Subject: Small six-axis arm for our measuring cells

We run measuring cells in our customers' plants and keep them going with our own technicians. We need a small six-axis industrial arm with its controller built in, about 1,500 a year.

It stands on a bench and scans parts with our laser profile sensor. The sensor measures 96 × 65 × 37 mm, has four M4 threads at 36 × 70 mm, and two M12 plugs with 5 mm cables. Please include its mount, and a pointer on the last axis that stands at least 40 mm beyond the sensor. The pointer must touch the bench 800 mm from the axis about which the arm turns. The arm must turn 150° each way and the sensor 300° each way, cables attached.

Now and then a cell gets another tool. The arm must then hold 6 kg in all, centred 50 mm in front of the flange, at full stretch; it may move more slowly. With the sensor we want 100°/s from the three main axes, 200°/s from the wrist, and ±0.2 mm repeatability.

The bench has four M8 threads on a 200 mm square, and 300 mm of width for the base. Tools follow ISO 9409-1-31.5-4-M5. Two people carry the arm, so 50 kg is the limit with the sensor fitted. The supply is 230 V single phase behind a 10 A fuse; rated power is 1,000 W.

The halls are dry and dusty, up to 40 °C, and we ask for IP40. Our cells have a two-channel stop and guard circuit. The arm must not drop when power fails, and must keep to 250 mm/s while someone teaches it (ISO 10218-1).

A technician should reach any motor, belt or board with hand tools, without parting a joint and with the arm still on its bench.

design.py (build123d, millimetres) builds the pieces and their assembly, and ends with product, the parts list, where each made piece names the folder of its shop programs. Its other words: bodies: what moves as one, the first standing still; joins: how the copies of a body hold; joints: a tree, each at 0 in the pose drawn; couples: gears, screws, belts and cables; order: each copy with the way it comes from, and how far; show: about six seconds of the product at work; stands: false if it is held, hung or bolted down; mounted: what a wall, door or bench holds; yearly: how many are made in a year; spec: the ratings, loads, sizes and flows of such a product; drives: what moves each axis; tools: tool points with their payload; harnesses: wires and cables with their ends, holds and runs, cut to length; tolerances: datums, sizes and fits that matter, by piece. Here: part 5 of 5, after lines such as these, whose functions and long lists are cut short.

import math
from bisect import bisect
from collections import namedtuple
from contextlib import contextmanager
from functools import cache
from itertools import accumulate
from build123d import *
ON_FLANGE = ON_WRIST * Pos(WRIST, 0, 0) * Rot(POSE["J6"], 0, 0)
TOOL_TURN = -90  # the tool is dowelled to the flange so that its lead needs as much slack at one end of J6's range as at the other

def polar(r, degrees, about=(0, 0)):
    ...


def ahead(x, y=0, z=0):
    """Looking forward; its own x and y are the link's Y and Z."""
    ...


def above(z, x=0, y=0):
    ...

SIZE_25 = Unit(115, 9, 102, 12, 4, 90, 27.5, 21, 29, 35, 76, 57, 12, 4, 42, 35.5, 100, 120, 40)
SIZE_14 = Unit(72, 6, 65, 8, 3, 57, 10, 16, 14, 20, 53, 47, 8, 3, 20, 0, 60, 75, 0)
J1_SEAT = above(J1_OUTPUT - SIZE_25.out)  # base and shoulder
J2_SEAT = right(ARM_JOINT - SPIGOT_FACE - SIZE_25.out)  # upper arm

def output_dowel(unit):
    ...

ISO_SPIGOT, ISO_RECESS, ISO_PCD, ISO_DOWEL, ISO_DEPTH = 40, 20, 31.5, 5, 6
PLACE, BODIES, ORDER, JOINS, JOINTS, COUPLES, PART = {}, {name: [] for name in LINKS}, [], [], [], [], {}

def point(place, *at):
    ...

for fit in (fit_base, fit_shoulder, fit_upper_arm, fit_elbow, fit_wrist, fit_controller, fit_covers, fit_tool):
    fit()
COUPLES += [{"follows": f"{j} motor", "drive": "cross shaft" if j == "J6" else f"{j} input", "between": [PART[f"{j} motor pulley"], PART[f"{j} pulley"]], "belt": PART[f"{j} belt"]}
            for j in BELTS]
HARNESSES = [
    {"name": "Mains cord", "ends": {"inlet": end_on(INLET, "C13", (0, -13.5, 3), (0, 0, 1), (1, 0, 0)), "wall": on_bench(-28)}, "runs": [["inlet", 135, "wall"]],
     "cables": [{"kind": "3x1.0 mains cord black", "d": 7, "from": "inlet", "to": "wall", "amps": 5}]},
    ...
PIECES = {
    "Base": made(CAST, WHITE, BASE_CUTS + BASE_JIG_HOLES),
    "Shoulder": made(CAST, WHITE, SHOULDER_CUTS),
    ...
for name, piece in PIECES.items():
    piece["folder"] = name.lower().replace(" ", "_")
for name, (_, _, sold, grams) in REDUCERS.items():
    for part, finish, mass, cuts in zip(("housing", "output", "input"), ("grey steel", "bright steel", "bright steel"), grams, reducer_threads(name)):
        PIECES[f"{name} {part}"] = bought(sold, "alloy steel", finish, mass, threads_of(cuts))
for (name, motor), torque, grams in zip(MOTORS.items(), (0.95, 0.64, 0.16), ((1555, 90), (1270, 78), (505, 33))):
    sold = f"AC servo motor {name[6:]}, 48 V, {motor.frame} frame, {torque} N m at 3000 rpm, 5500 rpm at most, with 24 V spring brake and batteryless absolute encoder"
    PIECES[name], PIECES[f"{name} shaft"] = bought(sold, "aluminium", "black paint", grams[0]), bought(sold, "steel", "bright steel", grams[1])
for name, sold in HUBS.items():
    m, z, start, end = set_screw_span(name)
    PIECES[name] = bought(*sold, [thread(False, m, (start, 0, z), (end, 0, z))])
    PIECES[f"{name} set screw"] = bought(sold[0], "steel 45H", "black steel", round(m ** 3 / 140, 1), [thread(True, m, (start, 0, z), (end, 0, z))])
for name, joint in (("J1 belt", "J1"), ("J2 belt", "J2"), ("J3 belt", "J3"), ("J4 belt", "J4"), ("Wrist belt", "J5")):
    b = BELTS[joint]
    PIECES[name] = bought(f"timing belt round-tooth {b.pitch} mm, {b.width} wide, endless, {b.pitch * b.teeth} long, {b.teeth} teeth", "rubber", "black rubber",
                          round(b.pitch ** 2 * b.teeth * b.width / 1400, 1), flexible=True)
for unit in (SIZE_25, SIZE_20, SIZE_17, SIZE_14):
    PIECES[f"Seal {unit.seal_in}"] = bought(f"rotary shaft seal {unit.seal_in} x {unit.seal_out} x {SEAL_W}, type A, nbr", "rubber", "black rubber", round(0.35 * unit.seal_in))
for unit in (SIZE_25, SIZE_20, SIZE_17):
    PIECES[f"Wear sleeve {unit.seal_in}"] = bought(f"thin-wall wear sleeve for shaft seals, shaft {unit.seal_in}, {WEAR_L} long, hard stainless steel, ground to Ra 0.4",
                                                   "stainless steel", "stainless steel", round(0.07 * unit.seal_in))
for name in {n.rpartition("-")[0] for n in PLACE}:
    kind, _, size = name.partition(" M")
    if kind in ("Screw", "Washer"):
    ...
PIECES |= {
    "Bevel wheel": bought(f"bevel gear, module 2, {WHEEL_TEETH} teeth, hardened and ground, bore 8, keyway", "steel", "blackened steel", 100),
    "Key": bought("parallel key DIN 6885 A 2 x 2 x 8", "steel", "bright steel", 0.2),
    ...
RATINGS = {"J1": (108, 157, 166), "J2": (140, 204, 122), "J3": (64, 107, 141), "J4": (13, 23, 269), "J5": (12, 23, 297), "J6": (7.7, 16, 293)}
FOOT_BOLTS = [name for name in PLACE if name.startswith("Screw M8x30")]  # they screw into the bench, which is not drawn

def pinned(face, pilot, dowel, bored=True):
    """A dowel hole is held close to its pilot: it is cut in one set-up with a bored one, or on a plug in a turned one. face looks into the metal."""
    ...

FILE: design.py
product = {
    "name": "Six-axis arm with built-in controller",
    "yearly": 1500,
    "pieces": PIECES,
    "bodies": BODIES,
    "joins": JOINS,
    "joints": JOINTS,
    "couples": COUPLES,  # the J6 motor also turns 2 degrees for each of J5, which only its drive states
    "drives": [{"joint": j, "by": PART[f"{j} motor"], "rated": rated, "peak": peak, "speed": speed, "brake": True, **({"with": "J5"} if j == "J6" else {})}
               for j, (rated, peak, speed) in RATINGS.items()],
    "tools": [{"on": "Tool flange-1", "at": point(ON_FLANGE, 50, 0, 0), "payload_kg": 5}],  # the centre of a 6 kg load, of which the fitted tool is 1 kg
    "harnesses": HARNESSES,
    "order": ORDER,
    "tolerances": {"Shoulder": pinned(J1_SEAT.offset(SIZE_25.out), SIZE_25.out_d, *output_dowel(SIZE_25)),
                   "Upper arm": pinned(J2_SEAT.offset(SIZE_25.out), SIZE_25.out_d, *output_dowel(SIZE_25)),
                   "Tool flange": pinned(above(0), SIZE_14.out_d, *output_dowel(SIZE_14), bored=False),
                   "Tool bracket": pinned(ahead(0), ISO_SPIGOT, polar(ISO_PCD / 2, -TOOL_TURN))},
    "stands": False,
    "mounted": ["Base-1", *FOOT_BOLTS],
    "spec": {"grams": 41000, "volts": 230, "watts": 1000, "mates": [["Tool flange-1", "PCD 31.5"], ["Base-1", "holes 200"]]},
    "show": [
        {"move": {"J2": -28, "J3": 2, "J5": 26}, "seconds": 1.2},
        {"move": {"J1": 25, "J6": 25}, "seconds": 1, "steady": True},
        {"move": {"J1": 80, "J2": -5, "J3": 25, "J5": 128, "J6": 90}, "seconds": 1.3},
        {"move": {"J2": -30, "J3": 35, "J4": 90, "J5": 20, "J6": -40}, "seconds": 1.3},
        {"move": {"J1": 0, "J2": 0, "J3": 0, "J4": 0, "J5": 0, "J6": 0}, "seconds": 1.7},
    ],
}
